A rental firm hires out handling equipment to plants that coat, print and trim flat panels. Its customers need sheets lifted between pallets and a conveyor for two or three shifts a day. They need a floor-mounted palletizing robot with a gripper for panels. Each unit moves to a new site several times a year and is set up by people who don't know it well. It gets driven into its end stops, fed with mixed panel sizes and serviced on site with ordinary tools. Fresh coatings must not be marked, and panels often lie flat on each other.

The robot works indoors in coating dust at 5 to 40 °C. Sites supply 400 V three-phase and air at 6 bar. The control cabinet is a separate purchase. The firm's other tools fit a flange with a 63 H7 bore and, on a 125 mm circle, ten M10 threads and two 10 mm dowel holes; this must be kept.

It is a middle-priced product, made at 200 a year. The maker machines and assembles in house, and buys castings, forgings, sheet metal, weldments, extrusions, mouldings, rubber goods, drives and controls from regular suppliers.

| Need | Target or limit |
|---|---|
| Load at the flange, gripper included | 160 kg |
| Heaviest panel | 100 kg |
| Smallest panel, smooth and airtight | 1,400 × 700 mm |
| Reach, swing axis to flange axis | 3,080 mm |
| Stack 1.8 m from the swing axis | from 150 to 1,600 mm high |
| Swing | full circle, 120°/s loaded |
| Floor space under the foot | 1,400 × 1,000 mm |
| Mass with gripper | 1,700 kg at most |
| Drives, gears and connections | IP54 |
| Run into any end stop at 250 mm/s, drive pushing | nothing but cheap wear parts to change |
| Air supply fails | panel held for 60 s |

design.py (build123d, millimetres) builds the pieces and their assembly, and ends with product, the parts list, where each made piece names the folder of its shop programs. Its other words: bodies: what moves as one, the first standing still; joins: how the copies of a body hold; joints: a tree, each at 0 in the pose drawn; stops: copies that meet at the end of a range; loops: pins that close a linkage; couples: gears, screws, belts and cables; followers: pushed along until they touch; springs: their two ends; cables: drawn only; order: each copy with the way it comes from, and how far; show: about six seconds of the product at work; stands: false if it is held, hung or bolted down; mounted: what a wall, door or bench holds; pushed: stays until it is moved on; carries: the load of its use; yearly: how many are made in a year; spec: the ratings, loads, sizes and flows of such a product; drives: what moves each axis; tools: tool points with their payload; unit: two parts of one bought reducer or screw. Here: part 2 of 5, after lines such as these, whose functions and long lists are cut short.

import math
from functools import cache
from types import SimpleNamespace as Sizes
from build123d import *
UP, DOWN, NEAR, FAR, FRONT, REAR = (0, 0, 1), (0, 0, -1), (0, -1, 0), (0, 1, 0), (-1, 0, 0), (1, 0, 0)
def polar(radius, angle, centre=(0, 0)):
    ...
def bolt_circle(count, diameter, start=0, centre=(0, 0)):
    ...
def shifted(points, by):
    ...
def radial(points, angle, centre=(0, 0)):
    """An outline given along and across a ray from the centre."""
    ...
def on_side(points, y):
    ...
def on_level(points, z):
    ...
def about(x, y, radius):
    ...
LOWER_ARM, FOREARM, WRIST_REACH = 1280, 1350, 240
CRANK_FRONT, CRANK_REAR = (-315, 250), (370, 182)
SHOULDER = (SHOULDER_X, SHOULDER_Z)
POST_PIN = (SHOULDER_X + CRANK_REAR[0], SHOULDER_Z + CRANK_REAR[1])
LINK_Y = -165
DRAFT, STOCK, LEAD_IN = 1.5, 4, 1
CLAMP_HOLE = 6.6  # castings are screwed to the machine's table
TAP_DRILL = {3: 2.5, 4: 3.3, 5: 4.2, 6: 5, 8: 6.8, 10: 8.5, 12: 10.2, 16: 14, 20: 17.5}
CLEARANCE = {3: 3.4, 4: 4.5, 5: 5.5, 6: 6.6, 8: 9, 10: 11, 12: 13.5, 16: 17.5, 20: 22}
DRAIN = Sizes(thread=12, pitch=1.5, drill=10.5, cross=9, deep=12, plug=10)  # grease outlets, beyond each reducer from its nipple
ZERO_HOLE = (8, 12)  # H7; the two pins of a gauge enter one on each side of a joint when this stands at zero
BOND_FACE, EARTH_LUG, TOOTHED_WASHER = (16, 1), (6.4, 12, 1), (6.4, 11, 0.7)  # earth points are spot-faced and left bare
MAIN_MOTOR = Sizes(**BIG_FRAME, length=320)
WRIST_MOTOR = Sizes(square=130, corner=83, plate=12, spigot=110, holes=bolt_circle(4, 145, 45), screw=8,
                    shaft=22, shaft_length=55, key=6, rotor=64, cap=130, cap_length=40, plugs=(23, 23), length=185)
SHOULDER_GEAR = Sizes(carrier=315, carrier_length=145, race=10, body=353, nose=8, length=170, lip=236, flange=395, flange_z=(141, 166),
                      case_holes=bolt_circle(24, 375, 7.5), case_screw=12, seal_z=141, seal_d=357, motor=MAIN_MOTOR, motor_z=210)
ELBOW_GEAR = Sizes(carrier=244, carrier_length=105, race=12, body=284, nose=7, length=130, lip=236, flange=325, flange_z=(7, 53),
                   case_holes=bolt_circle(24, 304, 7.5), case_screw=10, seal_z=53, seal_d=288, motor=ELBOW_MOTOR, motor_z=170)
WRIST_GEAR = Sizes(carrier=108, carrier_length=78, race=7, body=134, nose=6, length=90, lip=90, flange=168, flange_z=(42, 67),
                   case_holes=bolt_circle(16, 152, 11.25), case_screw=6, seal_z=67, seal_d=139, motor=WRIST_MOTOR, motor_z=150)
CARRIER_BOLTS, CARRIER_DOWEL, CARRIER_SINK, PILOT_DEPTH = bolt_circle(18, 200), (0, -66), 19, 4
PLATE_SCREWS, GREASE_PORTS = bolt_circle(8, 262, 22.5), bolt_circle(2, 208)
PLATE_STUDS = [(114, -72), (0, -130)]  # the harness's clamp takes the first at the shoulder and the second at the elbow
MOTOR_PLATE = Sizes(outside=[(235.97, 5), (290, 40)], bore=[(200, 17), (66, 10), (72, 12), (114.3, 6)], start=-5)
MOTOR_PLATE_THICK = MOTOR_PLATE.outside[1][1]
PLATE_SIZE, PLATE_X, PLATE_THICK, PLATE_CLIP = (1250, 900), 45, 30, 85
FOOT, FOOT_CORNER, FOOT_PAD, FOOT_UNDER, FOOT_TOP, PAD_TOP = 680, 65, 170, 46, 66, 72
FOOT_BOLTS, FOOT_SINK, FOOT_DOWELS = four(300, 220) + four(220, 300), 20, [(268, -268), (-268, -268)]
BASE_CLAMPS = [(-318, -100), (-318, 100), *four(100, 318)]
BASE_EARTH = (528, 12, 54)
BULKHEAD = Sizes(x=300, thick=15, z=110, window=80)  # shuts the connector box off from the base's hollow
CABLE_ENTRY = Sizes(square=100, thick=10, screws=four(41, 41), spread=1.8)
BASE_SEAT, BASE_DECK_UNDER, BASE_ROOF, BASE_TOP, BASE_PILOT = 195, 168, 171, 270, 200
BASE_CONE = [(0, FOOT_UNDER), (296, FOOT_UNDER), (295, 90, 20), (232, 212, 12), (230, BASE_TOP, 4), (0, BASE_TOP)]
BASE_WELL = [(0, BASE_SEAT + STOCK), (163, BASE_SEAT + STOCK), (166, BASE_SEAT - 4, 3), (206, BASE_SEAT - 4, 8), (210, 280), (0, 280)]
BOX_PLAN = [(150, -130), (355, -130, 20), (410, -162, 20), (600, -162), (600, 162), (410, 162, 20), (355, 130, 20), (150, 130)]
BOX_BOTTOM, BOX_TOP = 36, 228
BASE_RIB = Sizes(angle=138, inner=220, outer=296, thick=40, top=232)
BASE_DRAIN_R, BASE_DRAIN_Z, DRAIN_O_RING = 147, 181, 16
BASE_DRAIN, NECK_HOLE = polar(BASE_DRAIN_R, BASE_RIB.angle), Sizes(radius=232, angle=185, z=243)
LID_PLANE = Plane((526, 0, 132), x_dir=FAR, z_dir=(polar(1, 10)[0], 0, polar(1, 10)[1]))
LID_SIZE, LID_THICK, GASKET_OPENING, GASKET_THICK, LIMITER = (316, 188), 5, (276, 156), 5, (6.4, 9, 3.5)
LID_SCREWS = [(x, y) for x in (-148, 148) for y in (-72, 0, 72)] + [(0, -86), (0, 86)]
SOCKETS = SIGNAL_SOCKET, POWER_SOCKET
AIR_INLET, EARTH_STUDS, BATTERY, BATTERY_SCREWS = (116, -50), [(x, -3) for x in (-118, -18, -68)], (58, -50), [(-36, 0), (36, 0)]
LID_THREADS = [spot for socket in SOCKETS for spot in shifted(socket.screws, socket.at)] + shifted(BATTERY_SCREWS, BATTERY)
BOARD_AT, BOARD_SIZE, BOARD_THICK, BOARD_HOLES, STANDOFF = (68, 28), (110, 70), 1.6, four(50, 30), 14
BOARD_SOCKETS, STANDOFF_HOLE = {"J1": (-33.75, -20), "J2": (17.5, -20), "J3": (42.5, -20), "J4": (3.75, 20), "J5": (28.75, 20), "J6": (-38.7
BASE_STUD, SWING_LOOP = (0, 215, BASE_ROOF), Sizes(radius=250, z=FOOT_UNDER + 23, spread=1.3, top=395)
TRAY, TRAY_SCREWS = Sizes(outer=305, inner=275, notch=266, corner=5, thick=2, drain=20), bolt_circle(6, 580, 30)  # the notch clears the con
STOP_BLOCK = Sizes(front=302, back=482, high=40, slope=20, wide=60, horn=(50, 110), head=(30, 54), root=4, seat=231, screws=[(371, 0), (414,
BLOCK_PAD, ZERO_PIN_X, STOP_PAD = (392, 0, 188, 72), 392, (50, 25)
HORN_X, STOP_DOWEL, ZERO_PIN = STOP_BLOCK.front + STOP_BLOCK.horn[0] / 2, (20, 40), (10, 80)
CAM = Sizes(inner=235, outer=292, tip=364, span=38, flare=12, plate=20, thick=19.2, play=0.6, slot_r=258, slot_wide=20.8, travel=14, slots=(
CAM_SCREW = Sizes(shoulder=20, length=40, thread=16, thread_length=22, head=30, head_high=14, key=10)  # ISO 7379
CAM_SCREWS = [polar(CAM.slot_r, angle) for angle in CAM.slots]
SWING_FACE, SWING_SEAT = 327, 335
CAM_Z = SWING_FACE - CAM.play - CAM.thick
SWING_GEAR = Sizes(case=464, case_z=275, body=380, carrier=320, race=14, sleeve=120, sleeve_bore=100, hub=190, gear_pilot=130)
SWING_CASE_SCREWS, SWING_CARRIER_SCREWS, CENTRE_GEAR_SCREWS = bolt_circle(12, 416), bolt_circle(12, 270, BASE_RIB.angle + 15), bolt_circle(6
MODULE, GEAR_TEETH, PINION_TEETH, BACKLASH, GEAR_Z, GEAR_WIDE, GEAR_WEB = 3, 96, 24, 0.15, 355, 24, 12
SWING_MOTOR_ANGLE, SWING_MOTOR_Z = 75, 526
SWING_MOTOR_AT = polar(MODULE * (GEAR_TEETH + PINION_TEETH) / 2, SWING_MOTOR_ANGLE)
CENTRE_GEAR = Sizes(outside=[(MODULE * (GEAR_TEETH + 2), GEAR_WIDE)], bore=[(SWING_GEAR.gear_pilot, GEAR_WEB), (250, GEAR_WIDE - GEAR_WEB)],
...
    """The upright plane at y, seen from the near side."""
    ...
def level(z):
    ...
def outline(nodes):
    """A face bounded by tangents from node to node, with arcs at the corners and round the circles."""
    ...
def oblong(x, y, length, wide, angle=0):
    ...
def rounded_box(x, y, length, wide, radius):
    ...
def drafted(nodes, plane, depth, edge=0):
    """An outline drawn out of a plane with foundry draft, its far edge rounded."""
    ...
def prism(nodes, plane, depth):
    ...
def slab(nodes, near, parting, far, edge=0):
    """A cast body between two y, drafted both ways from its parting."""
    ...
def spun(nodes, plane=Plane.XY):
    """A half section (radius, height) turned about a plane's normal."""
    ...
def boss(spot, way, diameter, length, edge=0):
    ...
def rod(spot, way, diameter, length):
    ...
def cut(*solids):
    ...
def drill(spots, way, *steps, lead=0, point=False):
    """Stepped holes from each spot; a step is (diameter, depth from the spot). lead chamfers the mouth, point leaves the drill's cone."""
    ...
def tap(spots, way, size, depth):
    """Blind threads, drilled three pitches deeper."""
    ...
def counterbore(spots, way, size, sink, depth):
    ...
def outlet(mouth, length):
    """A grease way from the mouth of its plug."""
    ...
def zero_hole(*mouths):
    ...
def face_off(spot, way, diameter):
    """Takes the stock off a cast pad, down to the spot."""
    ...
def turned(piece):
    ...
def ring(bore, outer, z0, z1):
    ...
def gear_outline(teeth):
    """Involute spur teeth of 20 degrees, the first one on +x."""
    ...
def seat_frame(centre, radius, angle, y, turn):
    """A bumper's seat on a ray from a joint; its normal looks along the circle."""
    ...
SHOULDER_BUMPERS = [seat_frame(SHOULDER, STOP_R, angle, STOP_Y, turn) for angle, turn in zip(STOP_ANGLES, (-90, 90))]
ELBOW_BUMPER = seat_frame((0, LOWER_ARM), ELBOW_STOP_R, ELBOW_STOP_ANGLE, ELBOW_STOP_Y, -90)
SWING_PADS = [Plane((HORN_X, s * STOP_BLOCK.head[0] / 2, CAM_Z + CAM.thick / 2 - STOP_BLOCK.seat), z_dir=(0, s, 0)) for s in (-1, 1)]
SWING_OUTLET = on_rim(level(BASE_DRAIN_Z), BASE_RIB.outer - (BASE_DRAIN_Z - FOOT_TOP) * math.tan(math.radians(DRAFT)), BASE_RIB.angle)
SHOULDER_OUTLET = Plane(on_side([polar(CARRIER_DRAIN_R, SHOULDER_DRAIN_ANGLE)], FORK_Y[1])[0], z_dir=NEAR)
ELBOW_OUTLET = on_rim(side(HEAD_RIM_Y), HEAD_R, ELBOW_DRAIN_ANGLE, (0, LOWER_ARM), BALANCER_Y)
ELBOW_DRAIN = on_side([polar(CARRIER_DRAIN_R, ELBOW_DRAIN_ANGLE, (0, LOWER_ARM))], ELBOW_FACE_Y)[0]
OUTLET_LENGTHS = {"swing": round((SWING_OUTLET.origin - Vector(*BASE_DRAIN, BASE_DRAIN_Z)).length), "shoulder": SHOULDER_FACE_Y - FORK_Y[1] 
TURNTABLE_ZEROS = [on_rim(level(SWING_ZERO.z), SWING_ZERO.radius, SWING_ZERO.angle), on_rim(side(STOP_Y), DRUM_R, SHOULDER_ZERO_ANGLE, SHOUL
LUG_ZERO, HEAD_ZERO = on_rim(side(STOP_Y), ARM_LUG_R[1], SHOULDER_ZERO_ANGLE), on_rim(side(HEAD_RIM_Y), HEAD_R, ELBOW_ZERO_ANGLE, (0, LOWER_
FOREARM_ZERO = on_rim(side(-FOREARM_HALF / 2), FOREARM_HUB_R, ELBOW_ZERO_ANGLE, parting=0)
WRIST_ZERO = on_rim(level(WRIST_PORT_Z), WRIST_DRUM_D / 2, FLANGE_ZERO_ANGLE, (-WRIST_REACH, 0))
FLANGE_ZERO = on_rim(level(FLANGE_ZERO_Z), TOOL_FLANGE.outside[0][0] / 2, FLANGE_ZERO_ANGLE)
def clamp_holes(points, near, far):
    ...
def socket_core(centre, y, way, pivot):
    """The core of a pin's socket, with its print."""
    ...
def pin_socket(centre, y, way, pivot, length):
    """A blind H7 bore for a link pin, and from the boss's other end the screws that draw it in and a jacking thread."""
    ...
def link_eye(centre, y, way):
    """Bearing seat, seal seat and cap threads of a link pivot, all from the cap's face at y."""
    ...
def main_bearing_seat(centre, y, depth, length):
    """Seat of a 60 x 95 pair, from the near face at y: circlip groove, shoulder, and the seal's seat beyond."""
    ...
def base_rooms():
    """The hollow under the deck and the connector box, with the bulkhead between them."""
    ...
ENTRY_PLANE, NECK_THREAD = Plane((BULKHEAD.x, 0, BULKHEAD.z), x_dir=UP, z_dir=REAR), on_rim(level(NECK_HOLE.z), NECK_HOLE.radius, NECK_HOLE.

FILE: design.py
@cache
def base_body():
    with BuildPart() as body:
        add(drafted(BOX_PLAN, level(FOOT_UNDER), BOX_TOP - FOOT_UNDER, 6))
        add(drafted(BOX_PLAN, level(FOOT_UNDER), BOX_BOTTOM - FOOT_UNDER))
        split(bisect_by=LID_PLANE, keep=Keep.BOTTOM)
        add(spun(BASE_CONE))
        add(drafted(rounded_box(0, 0, FOOT - 6, FOOT - 6, FOOT_CORNER), level(FOOT_UNDER), FOOT_TOP - FOOT_UNDER, 4))
        inner, outer = FOOT / 2 - FOOT_PAD, FOOT / 2
        for angle in range(0, 360, 90):
            pad = radial([(outer, inner, 8), (outer, outer, FOOT_CORNER), (inner, outer, 8), (inner, 290, 8), (290, inner, 8)], angle)
            add([drafted(pad, level(FOOT_UNDER), z - FOOT_UNDER, 3) for z in (PAD_TOP + STOCK, PLATE_THICK - STOCK)])
        rib = rounded_box((BASE_RIB.inner + BASE_RIB.outer) / 2, 0, BASE_RIB.outer - BASE_RIB.inner, BASE_RIB.thick, 12)
        add(drafted(radial(rib, BASE_RIB.angle), level(FOOT_TOP), BASE_RIB.top - FOOT_TOP, 4))
        add(drafted(rounded_box(*BLOCK_PAD, 8), level(BOX_TOP - 2), STOP_BLOCK.seat + STOCK - BOX_TOP + 2))
        cut(spun(BASE_WELL))
    return body.part


def base_casting():
    return base_body() - base_rooms()


def make_base():
    casting = base_casting()
    with BuildPart() as base:
        add(casting)
        split(bisect_by=level(PLATE_THICK))
        inner, outer = FOOT / 2 - FOOT_PAD - 2, FOOT / 2 + 2
        pad = [(outer, inner), (outer, outer), (inner, outer), (inner, 288), (288, inner)]
        cut(*[prism(radial(pad, angle), level(PAD_TOP), 2 * STOCK) for angle in range(0, 360, 90)])
        face_off((0, 0, BASE_SEAT), UP, 340)
        face_off((0, 0, BASE_DECK_UNDER), DOWN, 330)
        face_off((*BLOCK_PAD[:2], STOP_BLOCK.seat), UP, 200)
        drill([(0, 0, BASE_SEAT)], DOWN, (BASE_PILOT, 30), lead=LEAD_IN)
        drill(on_level(SWING_CARRIER_SCREWS, BASE_SEAT), DOWN, (CLEARANCE[16], 30))
        counterbore(on_level(FOOT_BOLTS, PAD_TOP), DOWN, 20, FOOT_SINK, 45)
        drill(on_level(FOOT_DOWELS, PAD_TOP), DOWN, (20, 45))
        drill(on_level(STOP_BLOCK.screws, STOP_BLOCK.seat), DOWN, (16, 25))
        for x, (diameter, _) in ((HORN_X, STOP_DOWEL), (ZERO_PIN_X, ZERO_PIN)):
            drill([(x, 0, STOP_BLOCK.seat)], DOWN, (diameter, 25))
        drill([ENTRY_PLANE.from_local_coords(spot) for spot in CABLE_ENTRY.screws], FRONT, (6, BULKHEAD.thick))
        drill([BASE_EARTH], DOWN, BOND_FACE, (6, 20))
        tap([BASE_STUD], UP, 8, 13)
        tap(on_level(TRAY_SCREWS, FOOT_UNDER), UP, 6, 12)
        drill([(*BASE_DRAIN, BASE_SEAT)], DOWN, (DRAIN.cross, BASE_SEAT - BASE_DRAIN_Z), point=True)
        outlet(SWING_OUTLET, OUTLET_LENGTHS["swing"])
        tap([NECK_THREAD.origin], -NECK_THREAD.z_dir, 10, 13)
        drill(on_level(BASE_CLAMPS, FOOT_TOP), DOWN, (CLAMP_HOLE, FOOT_TOP - FOOT_UNDER))
        tap([LID_PLANE.from_local_coords(spot) for spot in LID_SCREWS], -LID_PLANE.z_dir, 6, 14)
    return base.part


def make_cable_tray():
    with BuildPart() as tray:
        with BuildSketch() as plan:
            Circle(TRAY.outer)
            Rectangle(FOOT / 2, TRAY.notch, align=(Align.MIN, Align.CENTER), mode=Mode.SUBTRACT)
            Circle(TRAY.inner)
            fillet(plan.edges().filter_by(GeomType.LINE).vertices(), TRAY.corner)
        extrude(amount=TRAY.thick)
        drill(on_level(TRAY_SCREWS, 0), UP, (CLEARANCE[6], TRAY.thick))
        drill([(0, 0, 0)], UP, (TRAY.drain, TRAY.thick))
    return tray.part


def make_connector_lid():
    with BuildPart() as lid:
        with BuildSketch():
            RectangleRounded(*LID_SIZE, 6)
            for socket in SOCKETS:
                with Locations(socket.at):
                    RectangleRounded(*socket.cutout, 2, mode=Mode.SUBTRACT)
        extrude(amount=LID_THICK)
        for spots, diameter in ((LID_SCREWS + EARTH_STUDS, CLEARANCE[6]), (LID_THREADS, 4), (shifted(BOARD_HOLES, BOARD_AT), STANDOFF_HOLE), ([AIR_INLET], 16.5)):
            drill(on_level(spots, 0), UP, (diameter, LID_THICK))
    return lid.part


def make_lid_gasket():
    with BuildPart() as gasket:
        with BuildSketch():
            RectangleRounded(*LID_SIZE, 6)
            RectangleRounded(*GASKET_OPENING, 6, mode=Mode.SUBTRACT)
            with Locations(LID_SCREWS):
                Circle(LIMITER[1] / 2, mode=Mode.SUBTRACT)
        extrude(amount=GASKET_THICK)
    return gasket.part


def make_encoder_board():
    with BuildPart() as board:
        with BuildSketch():
            Rectangle(*BOARD_SIZE)
            with Locations(BOARD_HOLES):
                Circle(1.6, mode=Mode.SUBTRACT)
        extrude(amount=BOARD_THICK)
    return board.part


def stop_block_outline(sole=0):
    b, (horn_wide, horn_high) = STOP_BLOCK, STOP_BLOCK.horn
    neck = b.front + horn_wide
    return outline([(b.front, sole), (b.back - b.slope * sole / b.high, sole), (b.back - b.slope, b.high, 5), (neck, b.high, 5), (neck, horn_high, 12), (b.front, horn_high, 12)])


def make_stop_block():
    b = STOP_BLOCK
    with BuildPart() as block:
        extrude(side(0) * stop_block_outline(), b.wide / 2, both=True)
        half, foot, top = b.head[0] / 2, b.head[1], b.horn[1] + 1
        cut(*[prism([(s * half, foot, b.root), (s * b.wide, foot), (s * b.wide, top), (s * half, top)][::s], Plane.YZ, b.back) for s in (-1, 1)])
        counterbore(on_level(b.screws, b.high), DOWN, 16, 17, b.high)
        drill([SWING_PADS[0].origin], FAR, (8, b.head[0]))
        drill([(HORN_X, 0, 0)], UP, (STOP_DOWEL[0], STOP_DOWEL[1] / 2), point=True)
        drill([(ZERO_PIN_X, 0, 0)], UP, (ZERO_PIN[0], b.high))
    return block.part


def make_swing_cam():
    """The tip is flared, so that its flanks meet the pads squarely."""
    pad_face = STOP_BLOCK.head[0] / 2 + STOP_PAD[1]
    flank = radial([(CAM.slot_r, -pad_face), (CAM.tip, -pad_face)], 180 + CAM.flare)
    with BuildPart() as cam:
        with BuildSketch() as plan:
            Circle(CAM.outer)
            Circle(CAM.inner, mode=Mode.SUBTRACT)
            Polygon((0, 0), polar(2 * CAM.outer, 180 - CAM.span), polar(2 * CAM.outer, 180 + CAM.span), align=None, mode=Mode.INTERSECT)
            Polygon(*[(x, -y) for x, y in flank], *flank[::-1], align=None)
            fillet(plan.vertices(), 10)
            for angle in CAM.slots:
                SlotArc(Edge.make_circle(CAM.slot_r, start_angle=angle - CAM.travel, end_angle=angle + CAM.travel), CAM.slot_wide, mode=Mode.SUBTRACT)
        extrude(amount=CAM.thick)
    return cam.part


# Swing drive

def make_cable_tube():
    """The lower mouth is rounded, since the loose lines bear on it."""
    bore, foot, past = CABLE_TUBE.bore[0][0] / 2, CABLE_TUBE.start, CABLE_TUBE.mouth + 1
    with BuildPart() as tube:
        add(turned(CABLE_TUBE))
        cut(spun([(0, foot - 1), (bore + past, foot - 1), (bore + past, foot), (bore, foot, CABLE_TUBE.mouth), (bore, foot + past), (0, foot + past)]))
        drill(on_level(TUBE_SCREWS, 0), DOWN, (CLEARANCE[6], -CABLE_TUBE.start))
    return tube.part


def make_centre_gear():
    with BuildPart() as gear:
        add(turned(CENTRE_GEAR))
        extrude(gear_outline(GEAR_TEETH), GEAR_WIDE, UP, mode=Mode.INTERSECT)
        drill(on_level(CENTRE_GEAR_SCREWS, 0), UP, (CLEARANCE[8], GEAR_WEB))
    return gear.part


def make_swing_pinion():
    tip, wide = PINION.outside[0]
    with BuildPart() as pinion:
        add(turned(PINION))
        with BuildSketch():
            Circle(tip)
            add(gear_outline(PINION_TEETH), mode=Mode.SUBTRACT)
        extrude(amount=wide, mode=Mode.SUBTRACT)
        with BuildSketch():  # DIN 6885 keyway
            Rectangle(KEYWAY_TOP, MAIN_MOTOR.key, align=(Align.MIN, Align.CENTER))
        extrude(amount=sum(length for _, length in PINION.outside), mode=Mode.SUBTRACT)
    return pinion.part

# Turntable

@cache
def turntable_casting():
    motor_x, motor_y = SWING_MOTOR_AT
    with BuildPart() as table:
        add(spun(TURNTABLE_DISC))
        add(drafted(DECK_PLAN, level(DECK_UNDER), DECK_TOP - DECK_UNDER, 5))
        add([prism(GUSSET, side(y + GUSSET_THICK / 2), GUSSET_THICK) for y in GUSSET_YS])
        # shoulder drum on its wall, with a lug for each bumper
        add(slab(WALL_OUTLINE, WALL_NEAR, 0, WALL_FAR, 8))
        for angle, back in zip(STOP_ANGLES, (1, -1)):
            lug = [(190, 0), (STOP_R + 26, 0, 6), (STOP_R + 26, 28 * back, 10), (185, 66 * back)][::back]
            add(prism(radial(lug, angle, SHOULDER), side(STOP_Y + 28), 50))
        # near cheek and tower, which carry the balancer between them
        add(slab(CHEEK_OUTLINE, CHEEK_Y[0], sum(CHEEK_Y) / 2, CHEEK_Y[1], 4))
        add(drafted(oblong(*CHEEK_PAD, *PAD_SIZE, 90), side(CHEEK_Y[0] + 4), 9, 3))
        add(slab(TOWER_OUTLINE, TOWER_Y[0], sum(TOWER_Y) / 2, TOWER_Y[1] - 3, 5))
        add([drafted(TIE_WEB, level(TIE_Z), s * TIE_THICK / 2, 4) for s in (-1, 1)])
        add(drafted(TOWER_PAD, side(TOWER_Y[1] - 10), -10 - STOCK))
        add(drafted(rounded_box(*TOWER_LEDGE), side(TOWER_Y[0] + 6), TOWER_Y[0] + 6 - TOWER_LEDGE_Y, 2))
        for y, way in ((CHEEK_Y[1] - 2, FAR), (TOWER_Y[0] + 2, NEAR)):
            add(boss(on_side([BALANCER_REAR], y)[0], way, 48, abs(y - BALANCER_Y) - FORK_GAP / 2, 4))
        # pedestal of the swing motor
        add(rod((motor_x, motor_y, DECK_UNDER + 5), UP, PEDESTAL_D, SWING_MOTOR_Z - DECK_UNDER - 10))
        add(drafted(rounded_box(motor_x, motor_y, 184, 184, 24), level(SWING_MOTOR_Z - PEDESTAL_PLATE), PEDESTAL_PLATE + STOCK, 3))
        # cored rooms and windows
        cut(spun(GEAR_ROOM))
        cut(*[drafted(radial(pocket, angle), level(SWING_FACE - STOCK), DISC_POCKET_DEEP, 4) for angle, pocket in DISC_POCKETS.items()])
        cut(Rot(0, 0, SWING_MOTOR_ANGLE + 90) * drafted(rounded_box(*NECK_RECESS), side(-NECK_RECESS_R), -NECK_RECESS_DEEP, 5))
        cut(spun(PINION_ROOM, Plane((motor_x, motor_y, 0))))
        drill(on_side([SHOULDER], WALL_FAR + 1), NEAR, (SHOULDER_GEAR.body - 2 * STOCK, 38), (SHOULDER_GEAR.body + 6, 138))
        cut(drafted(WALL_POCKET, side(WALL_NEAR - 1), -110, 3), drafted(WALL_FAR_POCKET, side(WALL_FAR + 1), 110, 3), drafted(TOWER_POCKET, side(TOWER_Y[1]), 24, 5))
        cut(prism(oblong(*CHEEK_WINDOW), side(CHEEK_Y[1] + 1), 32))
    return table.part


def make_turntable():
    casting = turntable_casting()
    with BuildPart() as table:
        add(casting)
        split(bisect_by=level(SWING_FACE))
        drill([(0, 0, SWING_FACE)], UP, (SWING_GEAR.case, SWING_SEAT - SWING_FACE), lead=LEAD_IN)
        drill([(0, 0, SLEEVE_BEARING_Z - 4)], UP, (SLEEVE_BEARING[1], SLEEVE_BEARING[2] + 4), (140, 22), (TUBE_SEAL[1], 22 + TUBE_SEAL[2]), lead=LEAD_IN)
        tap(on_level(SWING_CASE_SCREWS, SWING_SEAT), UP, 16, 30)
        drill(on_level(CAM_SCREWS, CAM_Z), UP, (CAM_SCREW.shoulder, CAM_SCREW.length))
        tap(on_level(CAM_SCREWS, CAM_Z + CAM_SCREW.length), UP, CAM_SCREW.thread, CAM_SCREW.thread_length + 3)
        face_off((*SWING_MOTOR_AT, SWING_MOTOR_Z), UP, 246)
        drill([(*SWING_MOTOR_AT, SWING_MOTOR_Z)], DOWN, (MAIN_MOTOR.spigot, 6), lead=LEAD_IN)
        drill([(*SWING_MOTOR_AT, SWING_MOTOR_Z)], DOWN, (PINION_BEARING[1], SWING_MOTOR_Z - PINION_BEARING_Z + 1))
        drill(on_level(shifted(MAIN_MOTOR.holes, SWING_MOTOR_AT), SWING_MOTOR_Z), DOWN, (12, PEDESTAL_PLATE))
        drill(on_level(SWING_PORTS, DECK_TOP), DOWN, (6, 10), (TAP_DRILL[6], 40))
        tap([DECK_STUD], DOWN, 8, 15)
        face_off(on_side([SHOULDER], WALL_SEAT)[0], FAR, 2 * DRUM_R + 2)
        drill(on_side([SHOULDER], WALL_SEAT), NEAR, (SHOULDER_GEAR.body, 36), lead=0.5)
        tap(on_side(shifted(SHOULDER_GEAR.case_holes, SHOULDER), WALL_SEAT), NEAR, 12, 23)
        cut(prism(rounded_box(217, 576, 220, 140, 1), side(TOWER_Y[1]), -2 * STOCK))
        tap(on_side(POST_SCREWS, TOWER_Y[1]), NEAR, 16, 30)
        drill(on_side(POST_DOWELS, TOWER_Y[1]), NEAR, (POST_DOWEL.diameter, POST_DOWEL.sunk), point=True)
        drill(on_side([BALANCER_REAR], TOWER_Y[1]), NEAR, (25, 194), lead=LEAD_IN, point=True)
        tap(on_side(shifted(REAR_PIN_SCREWS, BALANCER_REAR), TOWER_Y[1]), NEAR, 8, 18)
        drill(on_side(CHEEK_HOLES, CHEEK_Y[0]), FAR, (10, 29))
        drill(on_level(DECK_CLAMPS, DECK_TOP), DOWN, (CLAMP_HOLE, DECK_TOP - SWING_FACE))
        for seat in SHOULDER_BUMPERS:
            tap([seat.origin], -seat.z_dir, 8, 16)
        clamp_holes(WALL_CLAMPS, TOWER_Y[0], WALL_FAR)
        zero_hole(*TURNTABLE_ZEROS)
        tap(on_side(bolt_circle(2, PAD_PITCH, 90, CHEEK_PAD), CHEEK_Y[0] - 5), FAR, 6, 12)
    return table.part


INNER_FACE_Y = LINK_Y + EYE_LENGTH / 2 + PIVOT_GAP


@cache
def link_post_body():
    with BuildPart() as post:
        add(slab(POST_OUTLINE, POST_NEAR, POST_PARTING, POST_FAR - 4, 6))
        add(slab(POST_FOOT, POST_NEAR - 10, POST_PARTING, POST_FAR - 2, 2))
        add(slab(POST_TAB, TOWER_Y[1] - STOCK, POST_PARTING, POST_BACK + STOCK, 3))
        add(drafted(POST_DOUBLER, side(POST_PARTING), POST_PARTING - POST_BACK, 5))
        centre = on_side([POST_PIN], POST_PARTING)[0]
        add([boss(centre, NEAR, EYE_D, POST_PARTING - INNER_FACE_Y + STOCK, 3), boss(centre, FAR, EYE_D, POST_FAR - POST_PARTING, 5)])
        cut(drafted(POST_POCKET, side(POST_NEAR - 1), -52, 2))
    return post.part


def link_post_cores():
    return [slab(POST_FAR_POCKET, POST_FAR - 53, POST_FAR - 3, POST_FAR + 20, 3), socket_core(POST_PIN, INNER_FACE_Y, FAR, LINK_PIVOT),
            slab(POST_CHANNEL, POST_CHANNEL_Y[0], sum(POST_CHANNEL_Y) / 2, POST_CHANNEL_Y[1], 3)]


def make_link_post():
    casting, pin_face = link_post_body() - link_post_cores(), INNER_FACE_Y
    with BuildPart() as post:
        add(casting)
        split(bisect_by=side(POST_BACK))
        cut(prism([(90, 500), (340, 500), (340, 646), (90, 646)], side(TOWER_Y[1]), 2 * STOCK))
        face_off(on_side([POST_PIN], pin_face)[0], NEAR, EYE_D + 4)
        clamp_holes(POST_CLAMPS, POST_NEAR, POST_BACK)
        pin_socket(POST_PIN, pin_face, FAR, LINK_PIVOT, POST_FAR - pin_face)
        drill(on_side(POST_SCREWS, POST_BACK), NEAR, (CLEARANCE[16], POST_BACK - TOWER_Y[1]))
        drill(on_side(POST_DOWELS, TOWER_Y[1]), FAR, (POST_DOWEL.diameter, POST_DOWEL.length - POST_DOWEL.sunk + 1), point=True)
    return post.part


def make_motor_plate():
    with BuildPart() as plate:
        add(turned(MOTOR_PLATE))
        counterbore(on_level(PLATE_SCREWS, MOTOR_PLATE_THICK), DOWN, 8, 9, MOTOR_PLATE_THICK)
        tap(on_level(MAIN_MOTOR.holes, MOTOR_PLATE_THICK), DOWN, 12, 18)
        tap(on_level(PLATE_STUDS, MOTOR_PLATE_THICK), DOWN, 8, 15)
        drill(on_level(GREASE_PORTS, MOTOR_PLATE_THICK), DOWN, (6, 10), (TAP_DRILL[6], 46))
    return plate.part


def make_front_balancer_pin():
    with BuildPart() as pin:
        add(turned(FRONT_PIN))
        cut(ring(PIN_GROOVE_D, FRONT_PIN.outside[0][0], *PIN_GROOVE_SPAN))
        tap([(0, 0, 0)], UP, *PULLER_THREAD)
    return pin.part


def make_rear_balancer_pin():
    with BuildPart() as pin:
        add(turned(REAR_PIN))
        drill(on_level(REAR_PIN_SCREWS, 0), UP, (CLEARANCE[8], REAR_PIN.outside[0][1]))
    return pin.part


# Lower arm

CRANK_FACE_Y = LINK_Y - EYE_LENGTH / 2 - PIVOT_GAP
HEAD_BOSS_Y = CRANK_FACE_Y + PIVOT_GAP
SET_SCREW_AT = (-BALANCER_LEVER, -150, -36)


def stop_lug(lug, struck_y, plinth, plinth_y):
    """A lug on the far wall, blended into its plinth."""
    root = ARM_FAR - 8
    solid = drafted(plinth, side(root), root - plinth_y, 5).fuse(drafted(lug, side(plinth_y), plinth_y - struck_y - BUMPER[0] / 2, 3)).solid()
    return solid.fillet(LUG_FILLET, solid.faces().filter_by(Plane.XZ).sort_by(Axis.Y)[1].inner_wires()[0].edges())


@cache
def lower_arm_body():
    with BuildPart() as arm:
        add(slab(ARM_OUTLINE, ARM_NEAR, BALANCER_Y, ARM_FAR, ARM_EDGE))
        split(bisect_by=ARM_BEVEL, keep=Keep.BOTTOM)
        cut(drafted(HEAD_STEP, side(ARM_NEAR - 1), ARM_NEAR - 1 - HEAD_Y, 5))
        add(drafted(FOOT_DISC, side(FORK_Y[1]), FORK_Y[1] - ARM_FAR - 3, 6))
        add(boss((0, ARM_FAR - 5, 0), FAR, 340, SHOULDER_FACE_Y + PILOT_DEPTH + STOCK - ARM_FAR + 5, 3))
        add(boss((0, ARM_FAR - 5, LOWER_ARM), FAR, 280, ELBOW_FACE_Y + PILOT_DEPTH + STOCK - ARM_FAR + 5, 3))
        add(boss((0, HEAD_Y + 2, LOWER_ARM), NEAR, 124, HEAD_Y + 2 - HEAD_BOSS_Y + STOCK, 3))
        add([drafted(oblong(x, z, *PAD_SIZE), side(ARM_NEAR + 2), 8, 4) for x, z in ARM_PADS])
        add(drafted(oblong(*ARM_EDGE_PAD), side(ARM_FAR - ARM_EDGE), ARM_FAR - ARM_EDGE - ARM_EDGE_PAD_Y, 3))
        cut(drafted(ARM_RECESS, side(ARM_NEAR - 1), -ARM_RECESS_DEEP - 1, 3))
        cut(socket_core((0, LOWER_ARM), HEAD_BOSS_Y, FAR, MAIN_PIVOT))
        cut(boss((0, ELBOW_FACE_Y + PILOT_DEPTH + STOCK, LOWER_ARM), NEAR, HEAD_RECESS_D, 27, 5))
        cut(*[drafted(oblong(*pocket), side(ARM_FAR + 1), 62, 5) for pocket in NECK_POCKETS])
        # lugs for the stops: one meets the shoulder's two bumpers, one carries the elbow's
        ahead, behind = STOP_ANGLES[0] - SHOULDER_RANGE[1] - STOP_GAP, STOP_ANGLES[1] - SHOULDER_RANGE[0] + STOP_GAP
        lug = radial([(r, REAR_BUMPER[1], 12) for r in ARM_LUG_R], behind) + radial([(r, -BUMPER[1], 12) for r in ARM_LUG_R[::-1]], ahead)
        add(stop_lug(lug, STOP_Y, FOOT_PLINTH, FOOT_PLINTH_Y))
        lug = radial(rounded_box(ELBOW_STOP_R, 28, 64, 56, 12), ELBOW_STOP_ANGLE, (0, LOWER_ARM))
        add(stop_lug(lug, ELBOW_STOP_Y, HEAD_PLINTH, HEAD_PLINTH_Y))
    return arm.part


@cache
def lower_arm_room():
    """The hollow of the beam and the balancer's fork, with the windows that open it."""
    with BuildPart() as room:
        add(slab(FORK_OUTLINE, FORK_Y[0], BALANCER_Y, FORK_Y[1], FORK_ARCH))
        for y, way in zip(FORK_Y, (FAR, NEAR)):
            cut(boss((-BALANCER_LEVER, y, 0), way, 72, abs(y - BALANCER_Y) - FORK_GAP / 2, 4))
        add(slab(ARM_ROOM, ARM_NEAR + ARM_WALL, BALANCER_Y, ARM_FAR - ARM_WALL, ARM_ROOM_EDGE))
        add(rod((ARM_DRAIN[0], BALANCER_Y, ARM_DRAIN[1]), UP, *ARM_DRAIN[2:]))
        add([boss((-BALANCER_LEVER, BALANCER_Y, 0), way, 32, length) for way, length in ((NEAR, 105), (FAR, 64))])
        add(drafted(ARM_WINDOW, side(ARM_NEAR - 30), -60))
        port, lip = ARM_PORT_D / 2, ARM_PORT_D / 2 + PORT_LIP
        add(spun([(0, -20), (port, -20), (port, -PORT_LIP, PORT_LIP), (lip, -0.5), (lip - 1, 40), (0, 40)], Plane(on_side([ARM_PORT], ARM_NEAR)[0], z_dir=NEAR)))
        add([drafted(oblong(x, z, *CORE_WINDOW, 90), side(ARM_FAR - 20), -60) for x, z in ARM_CORE_WINDOWS])
        add(prism(oblong(*GREASE_WINDOW, 90), Plane.YZ.offset(-200), -70))
    return room.part


@cache
def lower_arm_dish():
    """The ribbed dish round the crank's boss."""
    with BuildPart() as dish:
        add(spun(HEAD_DISH, Plane((0, HEAD_Y, LOWER_ARM), z_dir=FAR)))
        for angle in HEAD_RIBS:
            u, w = polar(1, angle)
            rib = Plane((0, HEAD_Y, LOWER_ARM), x_dir=(u, 0, w), z_dir=(-w, 0, u))
            cut(prism([(60, 0), (146, 26), (146, 50), (60, 50)], rib.offset(-14), 28))
    return dish.part


def lower_arm_casting():
    return lower_arm_body() - lower_arm_room() - lower_arm_dish()


def make_lower_arm():
    casting, elbow = lower_arm_casting(), (0, LOWER_ARM)
    with BuildPart() as arm:
        add(casting)
        for centre, y, gear in (((0, 0), SHOULDER_FACE_Y, SHOULDER_GEAR), (elbow, ELBOW_FACE_Y, ELBOW_GEAR)):
            face_off(on_side([centre], y + PILOT_DEPTH)[0], FAR, gear.carrier + 50)
            drill(on_side([centre], y + PILOT_DEPTH), NEAR, (gear.carrier, PILOT_DEPTH), lead=LEAD_IN)
            tap(on_side(shifted(CARRIER_BOLTS, centre), y), NEAR, 16, 27)
            drill(on_side(shifted([CARRIER_DOWEL], centre), y), NEAR, (10, 16), (9.8, 19))
        face_off((0, HEAD_BOSS_Y, LOWER_ARM), NEAR, 130)
        drill(on_side([elbow], HEAD_BOSS_Y), FAR, (MAIN_PIVOT.bore, MAIN_PIVOT.socket), (MAIN_PIVOT.screw, ELBOW_FACE_Y - HEAD_BOSS_Y), lead=LEAD_IN)
        drill([(-BALANCER_LEVER, ARM_NEAR, 0)], FAR, (96, 6))
        drill([(-BALANCER_LEVER, ARM_NEAR + 6, 0)], FAR, (40, 138), lead=LEAD_IN)
        tap([ELBOW_BUMPER.origin], -ELBOW_BUMPER.z_dir, 8, 16)
        drill([SET_SCREW_AT], UP, (10, 20))
        tap(on_side(ARM_PAD_HOLES, ARM_NEAR - 6), FAR, 6, 12)
        drill(on_side(ARM_PAD_HOLES[2:], ARM_NEAR), FAR, (TAP_DRILL[6], ARM_FAR - ARM_NEAR))
        drill(on_side(ARM_HOLES, ARM_NEAR), FAR, (10, 26))
        clamp_holes(ARM_HOLES, ARM_NEAR, ARM_FAR + 5)
        drill(on_side(ARM_STUDS, ARM_FAR), NEAR, (8, ARM_WALL + 2))
        drill(on_side([ARM_EARTH], ARM_FAR), NEAR, BOND_FACE, (6, ARM_WALL + 2))
        outlet(SHOULDER_OUTLET, OUTLET_LENGTHS["shoulder"])
        outlet(ELBOW_OUTLET, OUTLET_LENGTHS["elbow"])
        drill([ELBOW_DRAIN], NEAR, (DRAIN.cross, ELBOW_FACE_Y - HEAD_RIM_Y))
        drill([LUG_ZERO.origin], -LUG_ZERO.z_dir, (ZERO_HOLE[0], ARM_LUG_R[1] - DRUM_R))
        zero_hole(HEAD_ZERO)
    return arm.part


# Forearm

FOREARM_SEAT_Y = ELBOW_FACE_Y + ELBOW_GEAR.flange_z[1]


@cache
def forearm_body():
    with BuildPart() as arm:
        add(slab(FOREARM_OUTLINE, -FOREARM_HALF, 0, FOREARM_HALF, FOREARM_EDGE))
        add(boss((0, -36, 0), NEAR, 344, STOCK - FOREARM_SEAT_Y - 36, 3))
        add(drafted(rounded_box(*NAME_PAD, 8), side(2 - FOREARM_HALF), 6, 3))
        add(drafted(rounded_box(*STOP_FRAME, 8), side(2 - FOREARM_HALF), 2 - FOREARM_HALF - STOP_FRAME_Y, 4))
        add(Solid.extrude_taper(side(-FOREARM_HALF) * outline(rounded_box(*STOP_FRAME[:2], *[size + 2 * STOP_FRAME_BLEND for size in STOP_FRAME[2:]], 20)),
                                (0, -STOP_FRAME_BLEND - 2, 0), 45))
        lug = slab(radial(LIFT_LUG, LIFT_STOP.angle + LIFT_STOP.lift), LIFT_STOP.y - LIFT_STOP.wide / 2, 0, FOREARM_WALL, 3)
        add(lug - boss((0, -2 * FOREARM_HALF, 0), FAR, 2 * FOREARM_HUB_R + 10, FOREARM_HALF, 3))
    return arm.part

@cache
def forearm_rooms():
    """The hollow of the beam with its windows, and the cored bores at its two ends."""
    with BuildPart() as room:
        add(slab(FOREARM_ROOM, FOREARM_WALL - FOREARM_HALF, 0, FOREARM_HALF - WINDOW_WALL, 8))
        add([drafted(oblong(*spot, *FOREARM_WINDOW), side(26), -59) for spot in FOREARM_WINDOWS])
        add(drafted(rounded_box(*STOP_FRAME[:2], *STOP_WINDOW, 9), side(-30), 95))
    pilot, step = ELBOW_GEAR.body / 2 - STOCK, FOREARM_SEAT_Y + FOREARM_PILOT
    bore = [(0, -90), (pilot - 2, -90), (pilot, step), (FOREARM_BORE / 2, step + 3), (FOREARM_BORE / 2 + 1, 0), (FOREARM_BORE / 2 - 2, 90), (0, 90)]
    return room.part, spun(bore, Plane((0, 0, 0), z_dir=FAR)), eye_core((-FOREARM, 0), 0, MAIN_PIVOT)


def eye_core(centre, y, pivot):
    """The cored hole in a bearing eye."""
    radius = pivot.seal[1] / 2 - STOCK
    return spun([(0, -85), (radius - 2.5, -85), (radius, 0), (radius - 2.5, 85), (0, 85)], Plane((centre[0], y, centre[1]), z_dir=FAR))


def forearm_casting():
    return forearm_body() - forearm_rooms()


def make_forearm():
    casting = forearm_casting()
    with BuildPart() as arm:
        add(casting)
        face_off((0, FOREARM_SEAT_Y, 0), NEAR, 350)
        drill([(0, FOREARM_SEAT_Y, 0)], FAR, (ELBOW_GEAR.body, FOREARM_PILOT + 4), lead=0.5)
        tap(on_side(ELBOW_GEAR.case_holes, FOREARM_SEAT_Y), FAR, 10, 23)
        clamp_holes(FOREARM_CLAMPS, -FOREARM_HALF - 5, 0)
        drill(on_side(FOREARM_STUDS, FOREARM_HALF), NEAR, (8, WINDOW_WALL + 2))
        tap(on_side(shifted(FLAG.screws, (-FOREARM, 0)), FOREARM_HALF), NEAR, 5, 12)
        zero_hole(FOREARM_ZERO)
        main_bearing_seat((-FOREARM, 0), -FOREARM_HALF, FOREARM_HALF + MAIN_PIVOT.wide / 2, 2 * FOREARM_HALF)
    return arm.part


def make_switch_flag():
    with BuildPart() as flag:
        extrude(outline(FLAG_OUTLINE), FLAG.thick, UP)
        drill(on_level(FLAG.screws, 0), UP, (CLEARANCE[5], FLAG.thick))
    return flag.part


# Bell crank and levelling links

LIFT_SEAT = seat_frame((0, 0), LIFT_STOP.reach, LIFT_STOP.angle, LIFT_STOP.y, 90).offset(-BUMPER[1])


def stop_horn():
    """It leans from the crank's rear arm over the lower arm's head, and tapers to the bumper's seat."""
    stop, seat = LIFT_STOP, -BUMPER[1]
    sections = [side(y) * outline(root) for y, root in HORN_ROOTS.items()]
    for s, thick in zip((-1, 1), HORN_THICK):
        inner, outer = stop.reach - stop.wide / 2, stop.reach + stop.wide / 2
        head = [(inner, seat, 3), (inner, seat - thick, 8), (outer, seat - thick, 8), (outer, seat, 3)]
        sections.append(side(stop.y + s * BUMPER[0] / 2) * outline(radial(head, stop.angle)))
    return Solid.make_loft([section.outer_wire() for section in sections], ruled=True)


@cache
def bell_crank_body():
    with BuildPart() as crank:
        add(slab(CRANK_OUTLINE, CRANK_Y - CRANK_HALF, CRANK_Y, CRANK_Y + CRANK_HALF, 4))
        cut(*[drafted(pocket, side(CRANK_Y + s * (CRANK_HALF + 1)), s * (CRANK_POCKET_DEEP + 1), 4) for s, pocket in ((-1, CRANK_POCKET), (1, CRANK_FAR_POCKET))])
        add([drafted(CRANK_DOUBLER, side(CRANK_Y), CRANK_Y - CRANK_DOUBLER_Y, 3), stop_horn()])
        for centre in on_side([CRANK_FRONT, CRANK_REAR], CRANK_Y):
            add([boss(centre, NEAR, BOSS_D, BOSS_LENGTH / 2, 4), boss(centre, FAR, BOSS_D, BOSS_LENGTH / 2 + STOCK, 3)])
        add(slab(oblong(*CRANK_PAD), CRANK_Y - BOSS_LENGTH / 2 + 1, CRANK_Y, CRANK_Y + CRANK_HALF - 1, 3))
        inner = CRANK_FACE_Y - CRANK_Y
        add([boss((0, CRANK_Y, 0), NEAR, CRANK_HUB_D, CRANK_HUB_LENGTH - inner + STOCK, 3), boss((0, CRANK_Y, 0), FAR, CRANK_HUB_D, inner, 4)])
        for s in (-1, 1):
            for depth in (0, BOSS_LENGTH / 2):
                with BuildSketch(side(CRANK_Y + s * depth)):
                    path = Edge.make_circle(CRANK_SLOT.radius, start_angle=CRANK_SLOT.start, end_angle=CRANK_SLOT.start + CRANK_SLOT.arc)
                    SlotArc(path, CRANK_SLOT.wide + depth / 10)
            loft(ruled=True, mode=Mode.SUBTRACT)
    return crank.part


def bell_crank_cores():
    return [eye_core((0, 0), CRANK_Y, MAIN_PIVOT), *[socket_core(centre, CRANK_FACE_Y, NEAR, LINK_PIVOT) for centre in (CRANK_FRONT, CRANK_REAR)]]


def make_bell_crank():
    casting, hub_face = bell_crank_body() - bell_crank_cores(), CRANK_FACE_Y - CRANK_HUB_LENGTH
    with BuildPart() as crank:
        add(casting)
        for centre in (CRANK_FRONT, CRANK_REAR):
            face_off(on_side([centre], CRANK_FACE_Y)[0], FAR, BOSS_D + 4)
            pin_socket(centre, CRANK_FACE_Y, NEAR, LINK_PIVOT, BOSS_LENGTH)
        clamp_holes(CRANK_CLAMPS, hub_face, CRANK_FACE_Y)
        tap([LIFT_SEAT.origin], -LIFT_SEAT.z_dir, 8, 16)
        face_off((0, hub_face, 0), NEAR, CRANK_HUB_D + 4)
        main_bearing_seat((0, 0), hub_face, CRANK_HUB_LENGTH + PIVOT_GAP - MAIN_PIVOT.spacer, CRANK_HUB_LENGTH)
    return crank.part


@cache
def upper_link_body():
    """From the front pin along +x, about its middle plane."""
    half = UPPER_DEPTH / 2
    shape = [about(0, 0, 47), (80, -half, 150), (FOREARM - 80, -half, 150), about(FOREARM, 0, 47), (FOREARM - 80, half, 150), (80, half, 150)]
    pockets = [UPPER_POCKET_FIRST + k * UPPER_POCKET_PITCH for k in range(4)]
    with BuildPart() as link:
        add(slab(shape, -LINK_HALF, 0, LINK_HALF, 4))
        add([boss((0, 0, 0), NEAR, EYE_D, BOSS_LENGTH - EYE_LENGTH / 2 - PIVOT_GAP, 4), boss((0, 0, 0), FAR, EYE_D, EYE_LENGTH / 2 + PIVOT_GAP + STOCK, 3)])
        add([boss((FOREARM, 0, 0), NEAR, EYE_D, EYE_LENGTH / 2, 4), boss((FOREARM, 0, 0), FAR, EYE_D, EYE_LENGTH / 2 + STOCK, 3)])
        for s in (-1, 1):
            cut(*[drafted(oblong(x, 0, *UPPER_POCKET), side(s * (LINK_HALF + 1)), s * (LINK_POCKET_DEEP + 1), 8) for x in pockets])
            add([boss(spot, (0, s, 0), LINK_MARK_D, 4, 1.5) for spot in on_side(UPPER_MARKS, s * (LINK_HALF - 2))])
    return link.part


def upper_link_cores():
    return [eye_core((FOREARM, 0), 0, LINK_PIVOT), socket_core((0, 0), EYE_LENGTH / 2 + PIVOT_GAP, NEAR, LINK_PIVOT)]


def make_upper_link():
    casting, pin_face = upper_link_body() - upper_link_cores(), EYE_LENGTH / 2 + PIVOT_GAP
    with BuildPart() as link:
        add(casting)
        face_off((0, pin_face, 0), FAR, EYE_D + 4)
        pin_socket((0, 0), pin_face, NEAR, LINK_PIVOT, BOSS_LENGTH)
        link_eye((FOREARM, 0), EYE_LENGTH / 2, NEAR)
        clamp_holes(UPPER_MARKS[::2], -pin_face, pin_face)
    return link.part


BOW_R = (LOWER_ARM ** 2 / 4 + REAR_BOW ** 2) / (2 * REAR_BOW)


def on_bow(z, out=0):
    """The point of the rear link's middle arc at height z, moved outward."""
    return polar(BOW_R + out, math.degrees(math.asin((z - LOWER_ARM / 2) / BOW_R)), (REAR_BOW - BOW_R, LOWER_ARM / 2))


def bowed(z0, z1, wide):
    """A band with round ends along the rear link's arc."""
    (x0, v0), (x1, v1), centre = on_bow(z0), on_bow(z1), (REAR_BOW - BOW_R, LOWER_ARM / 2)
    start, end = (math.atan2(v - centre[1], x - centre[0]) for x, v in ((x0, v0), (x1, v1)))
    outer, inner = ((*polar(r / math.cos((end - start) / 2), math.degrees(start + end) / 2, centre), 0.97 * r) for r in (BOW_R + wide / 2, BOW_R - wide / 2))
    return [about(x0, v0, wide / 2), outer, about(x1, v1, wide / 2), inner]


@cache
def rear_link_body():
    """From the lower pin upward, about its middle plane."""
    with BuildPart() as link:
        add(slab(bowed(0, LOWER_ARM, REAR_DEPTH), -LINK_HALF, 0, LINK_HALF, 4))
        for z, capped, plain in ((0, NEAR, FAR), (LOWER_ARM, FAR, NEAR)):
            add([boss((0, 0, z), plain, EYE_D, EYE_LENGTH / 2, 4), boss((0, 0, z), capped, EYE_D, EYE_LENGTH / 2 + STOCK, 3)])
        for s in (-1, 1):
            cut(*[drafted(bowed(*span, REAR_POCKET_WIDE), side(s * (LINK_HALF + 1)), s * (LINK_POCKET_DEEP + 1), 8) for span in REAR_POCKETS])
            add([boss(spot, (0, s, 0), LINK_MARK_D, 4, 1.5) for spot in on_side(map(on_bow, REAR_MARK_ZS), s * (LINK_HALF - 2))])
    return link.part


def make_rear_link():
    casting = rear_link_body() - [eye_core((0, z), 0, LINK_PIVOT) for z in (0, LOWER_ARM)]
    with BuildPart() as link:
        add(casting)
        link_eye((0, 0), -EYE_LENGTH / 2, FAR)
        link_eye((0, LOWER_ARM), EYE_LENGTH / 2, NEAR)
        clamp_holes(map(on_bow, REAR_MARK_ZS), -EYE_LENGTH / 2, EYE_LENGTH / 2)
    return link.part


def make_link_pin():
    with BuildPart() as pin:
        add(turned(LINK_PIN))
        tap(on_level(LINK_PIVOT.screws, LINK_PIN.start), UP, LINK_PIVOT.screw, 15)
    return pin.part


def make_crank_pin():
    with BuildPart() as pin:
        add(turned(CRANK_PIN))
        top = pin.part.bounding_box().max.Z
        counterbore([(0, 0, top)], DOWN, MAIN_PIVOT.screw, top - MAIN_PIVOT.screw_seat, top - CRANK_PIN.start)
    return pin.part


def make_link_spacer():
    with BuildPart() as spacer:
        add(turned(LINK_SPACER))
    return spacer.part


def make_crank_spacer():
    with BuildPart() as spacer:
        add(turned(CRANK_SPACER))
    return spacer.part


def make_link_cap():
    thick = LINK_CAP.outside[1][1]
    with BuildPart() as cap:
        add(turned(LINK_CAP))
        counterbore(on_level(LINK_CAP_SCREWS, thick), DOWN, 4, 4, thick)
    return cap.part


def make_crank_cap():
    with BuildPart() as cap:
        add(turned(CRANK_CAP))
    return cap.part


# Wrist

HORN_Y = (LINK_Y + EYE_LENGTH / 2 + 2 * PIVOT_GAP, LINK_Y + 1.5 * EYE_LENGTH + 2 * PIVOT_GAP)
WRIST_SEAT_Z, WRIST_MOTOR_Z = WRIST_OUTPUT_Z + WRIST_GEAR.flange_z[1], WRIST_OUTPUT_Z + WRIST_GEAR.motor_z


@cache
def wrist_housing_casting():
    half, inner, axis = WRIST_HALF, WRIST_HALF - WRIST_WALL, -WRIST_REACH
    plan = [(WRIST_FRONT, -half, WRIST_CORNER), (80, -half), (80, half), (WRIST_FRONT, half, WRIST_CORNER)]
    front, near = WRIST_FRONT + WRIST_WALL, HORN_WALL - half
    well = [(front, near, WRIST_CORNER - HORN_WALL), (-68, near, 10), (-68, inner, 10), (front, inner, WRIST_CORNER - WRIST_WALL)]
    with BuildPart() as wrist:
        tub = prism(plan, level(WRIST_FLOOR[0]), 400)
        add(tub.fillet(8, tub.faces().sort_by(Axis.Z)[0].edges()))
        neck = EYE_D / 2 - 1
        add(spun([(0, -HORN_WALL), (neck + HORN_BLEND + 6, -HORN_WALL), (neck + HORN_BLEND + 6, -1), (neck + 2, 1, HORN_BLEND), (neck, HORN_BLEND + 4), (0, HORN_BLEND + 4)],
                 Plane(on_side([CRANK_FRONT], -half)[0], z_dir=NEAR)))
        add(prism(WRIST_OUTLINE, side(2 * half), 4 * half), mode=Mode.INTERSECT)
        cut(prism(well, level(WRIST_FLOOR[1]), 210))
        cut(prism(WRIST_FAR_CUT, side(HORN_Y[1] - 2), -200))
        cut(prism(WRIST_SHOULDER, Plane.YZ, -400))
        slot = [(90, FLAG_SLOT.far), (FLAG_SLOT.end, FLAG_SLOT.far, 6), (FLAG_SLOT.end, FLAG_SLOT.near, 6), (WRIST_FLOOR_END, FLAG_SLOT.near, 8)]
        cut(prism([(WRIST_FLOOR_END, -EAR_GAP, 8), (90, -EAR_GAP), *slot], level(-80), 200))
        cut(prism(WRIST_WINDOW, side(near + 5), HORN_WALL + 12))
        add([boss((0, s * (half - 10), 0), (0, s, 0), EAR_D, EAR_FACE + STOCK - half + 10, 3) for s in (-1, 1)])
        add(boss(on_side([CRANK_FRONT], HORN_Y[1] + STOCK)[0], NEAR, EYE_D + 2, EYE_LENGTH + STOCK, 4))
        add([drafted(oblong(x, sum(WRIST_PAD_HOLES) / 2, 44, 26, 90), side(2 - half), 6, 2) for x in WRIST_PADS])
        drum, floor = WRIST_DRUM_D / 2, WRIST_FLOOR[0]
        add(spun([(0, WRIST_SEAT_Z - STOCK), (drum, WRIST_SEAT_Z - STOCK), (drum, floor, WRIST_DRUM_BLEND), (drum + WRIST_DRUM_BLEND + 1, floor),
                  (drum, WRIST_FLOOR[1] - 5), (0, WRIST_FLOOR[1] - 5)], Plane((axis, 0, 0))))
        add(prism(rounded_box(axis, 0, 128, 128, 26), level(WRIST_FLOOR[1]), WRIST_MOTOR_Z + STOCK - WRIST_FLOOR[1]))
        drill([(axis, 0, WRIST_SEAT_Z - STOCK)], UP, (WRIST_GEAR.body - 2 * STOCK, 58), (WRIST_MOTOR.spigot - 2 * STOCK, 100))
        cut(rod((0, -130, 0), FAR, MAIN_PIVOT.seal[0] - 2 * STOCK, 260), rod(on_side([CRANK_FRONT], -140)[0], FAR, LINK_PIVOT.seal[1] - 2 * STOCK, 90))
    return wrist.part


def make_wrist_housing():
    casting, axis = wrist_housing_casting(), (-WRIST_REACH, 0)
    with BuildPart() as wrist:
        add(casting)
        for s in (-1, 1):
            face_off((0, s * EAR_FACE, 0), (0, s, 0), EAR_D + 4)
            drill([(0, s * EAR_FACE, 0)], (0, -s, 0), (MAIN_PIVOT.seal[0], 60), lead=LEAD_IN)
        tap(on_side(SLEEVE_SCREWS, EAR_FACE), NEAR, 6, 18)
        link_eye(CRANK_FRONT, HORN_Y[1], NEAR)
        face_off((*axis, WRIST_SEAT_Z), DOWN, WRIST_DRUM_D + 4)
        drill([(*axis, WRIST_SEAT_Z)], UP, (WRIST_GEAR.body, 25), lead=0.5)
        tap(on_level(shifted(WRIST_GEAR.case_holes, axis), WRIST_SEAT_Z), UP, 6, 17)
        cut(prism(rounded_box(*axis, 132, 132, 24), level(WRIST_MOTOR_Z), 2 * STOCK))
        drill([(*axis, WRIST_MOTOR_Z)], DOWN, (WRIST_MOTOR.spigot, 32), lead=LEAD_IN)
        tap(on_level(shifted(WRIST_MOTOR.holes, axis), WRIST_MOTOR_Z), DOWN, 8, 20)
        tap([(x, -WRIST_HALF - 4, z) for x in WRIST_PADS for z in WRIST_PAD_HOLES], FAR, 6, 10)
        drill([(x, -WRIST_HALF, WRIST_PAD_HOLES[0]) for x in WRIST_PADS], FAR, (TAP_DRILL[6], 2 * WRIST_HALF))
        drill(on_level(WRIST_DRAINS, WRIST_FLOOR[0]), UP, (CLAMP_HOLE, WRIST_FLOOR[1] - WRIST_FLOOR[0]))
        drill([WRIST_STUD], NEAR, (8, WRIST_WALL))
        drill([LINKAGE_SWITCH], NEAR, (12, WRIST_WALL))  # M12 x 1
        tap([TORQUE_PIN_AT], UP, TORQUE_PIN.thread, TORQUE_PIN.thread_length + 3)
        zero_hole(WRIST_ZERO)
        for spot, way in WRIST_PORTS:
            drill([spot], -way, (6, 10), (TAP_DRILL[6], 28))
    return wrist.part


def make_wrist_shaft():
    with BuildPart() as shaft:
        add(turned(WRIST_SHAFT))
        tap([(0, 0, sum(length for _, length in WRIST_SHAFT.outside))], DOWN, 16, 32)
    return shaft.part


def make_wrist_sleeve():
    with BuildPart() as sleeve:
        add(turned(WRIST_SLEEVE))
        counterbore(on_level(SLEEVE_SCREWS, 0), UP, 6, 7, WRIST_SLEEVE.outside[0][1])
    return sleeve.part


def make_tool_flange():
    with BuildPart() as flange:
        add(turned(TOOL_FLANGE))
        counterbore(on_level(FLANGE_SCREWS, 0), UP, 10, 17, FLANGE_THICK)
        tap(on_level(TOOL_SCREWS, 0), UP, 10, 18)
        drill(on_level(TOOL_DOWELS, 0), UP, (10, 11), point=True)
        drill(on_level(TOOL_DOWELS, 0), UP, (5, FLANGE_THICK + 3))
        zero_hole(FLANGE_ZERO)
    return flange.part


# Gripper

def rail_outline():
    """The 40 x 80 profile with its six slots."""
    x, y, points = RAIL_WIDE / 2, RAIL_HIGH / 2, []
    for corner, angle, slots in (((-x, -y), 0, [x]), ((x, -y), 90, [x, 3 * x]), ((x, y), 180, [x]), ((-x, y), 270, [x, 3 * x])):
        points += radial([(0, 1.5), (1.5, 0), *[(at + u, v) for at in slots for u, v in SLOT]], angle, corner)
    return points


def rail(length):
    with BuildPart() as bar:
        with BuildSketch():
            Polygon(*rail_outline(), align=None)
            Polygon(*RAIL_VOID, align=None, mode=Mode.SUBTRACT)
            for x, y, diameter in RAIL_HOLES:
                with Locations((x, y)):
                    Circle(diameter / 2, mode=Mode.SUBTRACT)
        extrude(amount=length / 2, both=True)
    return bar.part


INSIDE_X, INSIDE_Y, SPINE_X = FRAME_X - RAIL_WIDE, FRAME_Y - RAIL_WIDE, INNER_RAIL_X + RAIL_WIDE / 2


def make_outer_rail():
    return rail(2 * FRAME_Y)


def make_inner_rail():
    return rail(2 * INSIDE_Y)


def make_end_rail():
    return rail(2 * INSIDE_X)


def make_cross_rail():
    return rail(INSIDE_X - SPINE_X)


def make_adapter_plate():
    with BuildPart() as plate:
        with BuildSketch():
            Rectangle(*ADAPTER_SIZE)
        extrude(amount=ADAPTER_THICK)
        with BuildSketch(level(ADAPTER_THICK)):
            Circle(ADAPTER_PILOT[0] / 2)
        extrude(amount=ADAPTER_PILOT[1])
        chamfer(plate.edges().sort_by(Axis.Z)[-1], 0.5)
        counterbore(on_level(TOOL_SCREWS, 0), UP, 10, 10.5, ADAPTER_THICK)
        drill(on_level(TOOL_DOWELS[:1], ADAPTER_THICK), DOWN, (10, 12), point=True)
        drill(on_level(TOOL_DOWELS[:1], 0), UP, (5, ADAPTER_THICK))
        counterbore(on_level(ADAPTER_SCREWS, ADAPTER_THICK), DOWN, 8, ADAPTER_SINK, ADAPTER_THICK)
        tap(on_level(UNION.screws, ADAPTER_THICK), DOWN, 6, 14)
        drill([(0, 0, 0)], UP, (ADAPTER_HOLE, ADAPTER_THICK + ADAPTER_PILOT[1]))
    return plate.part
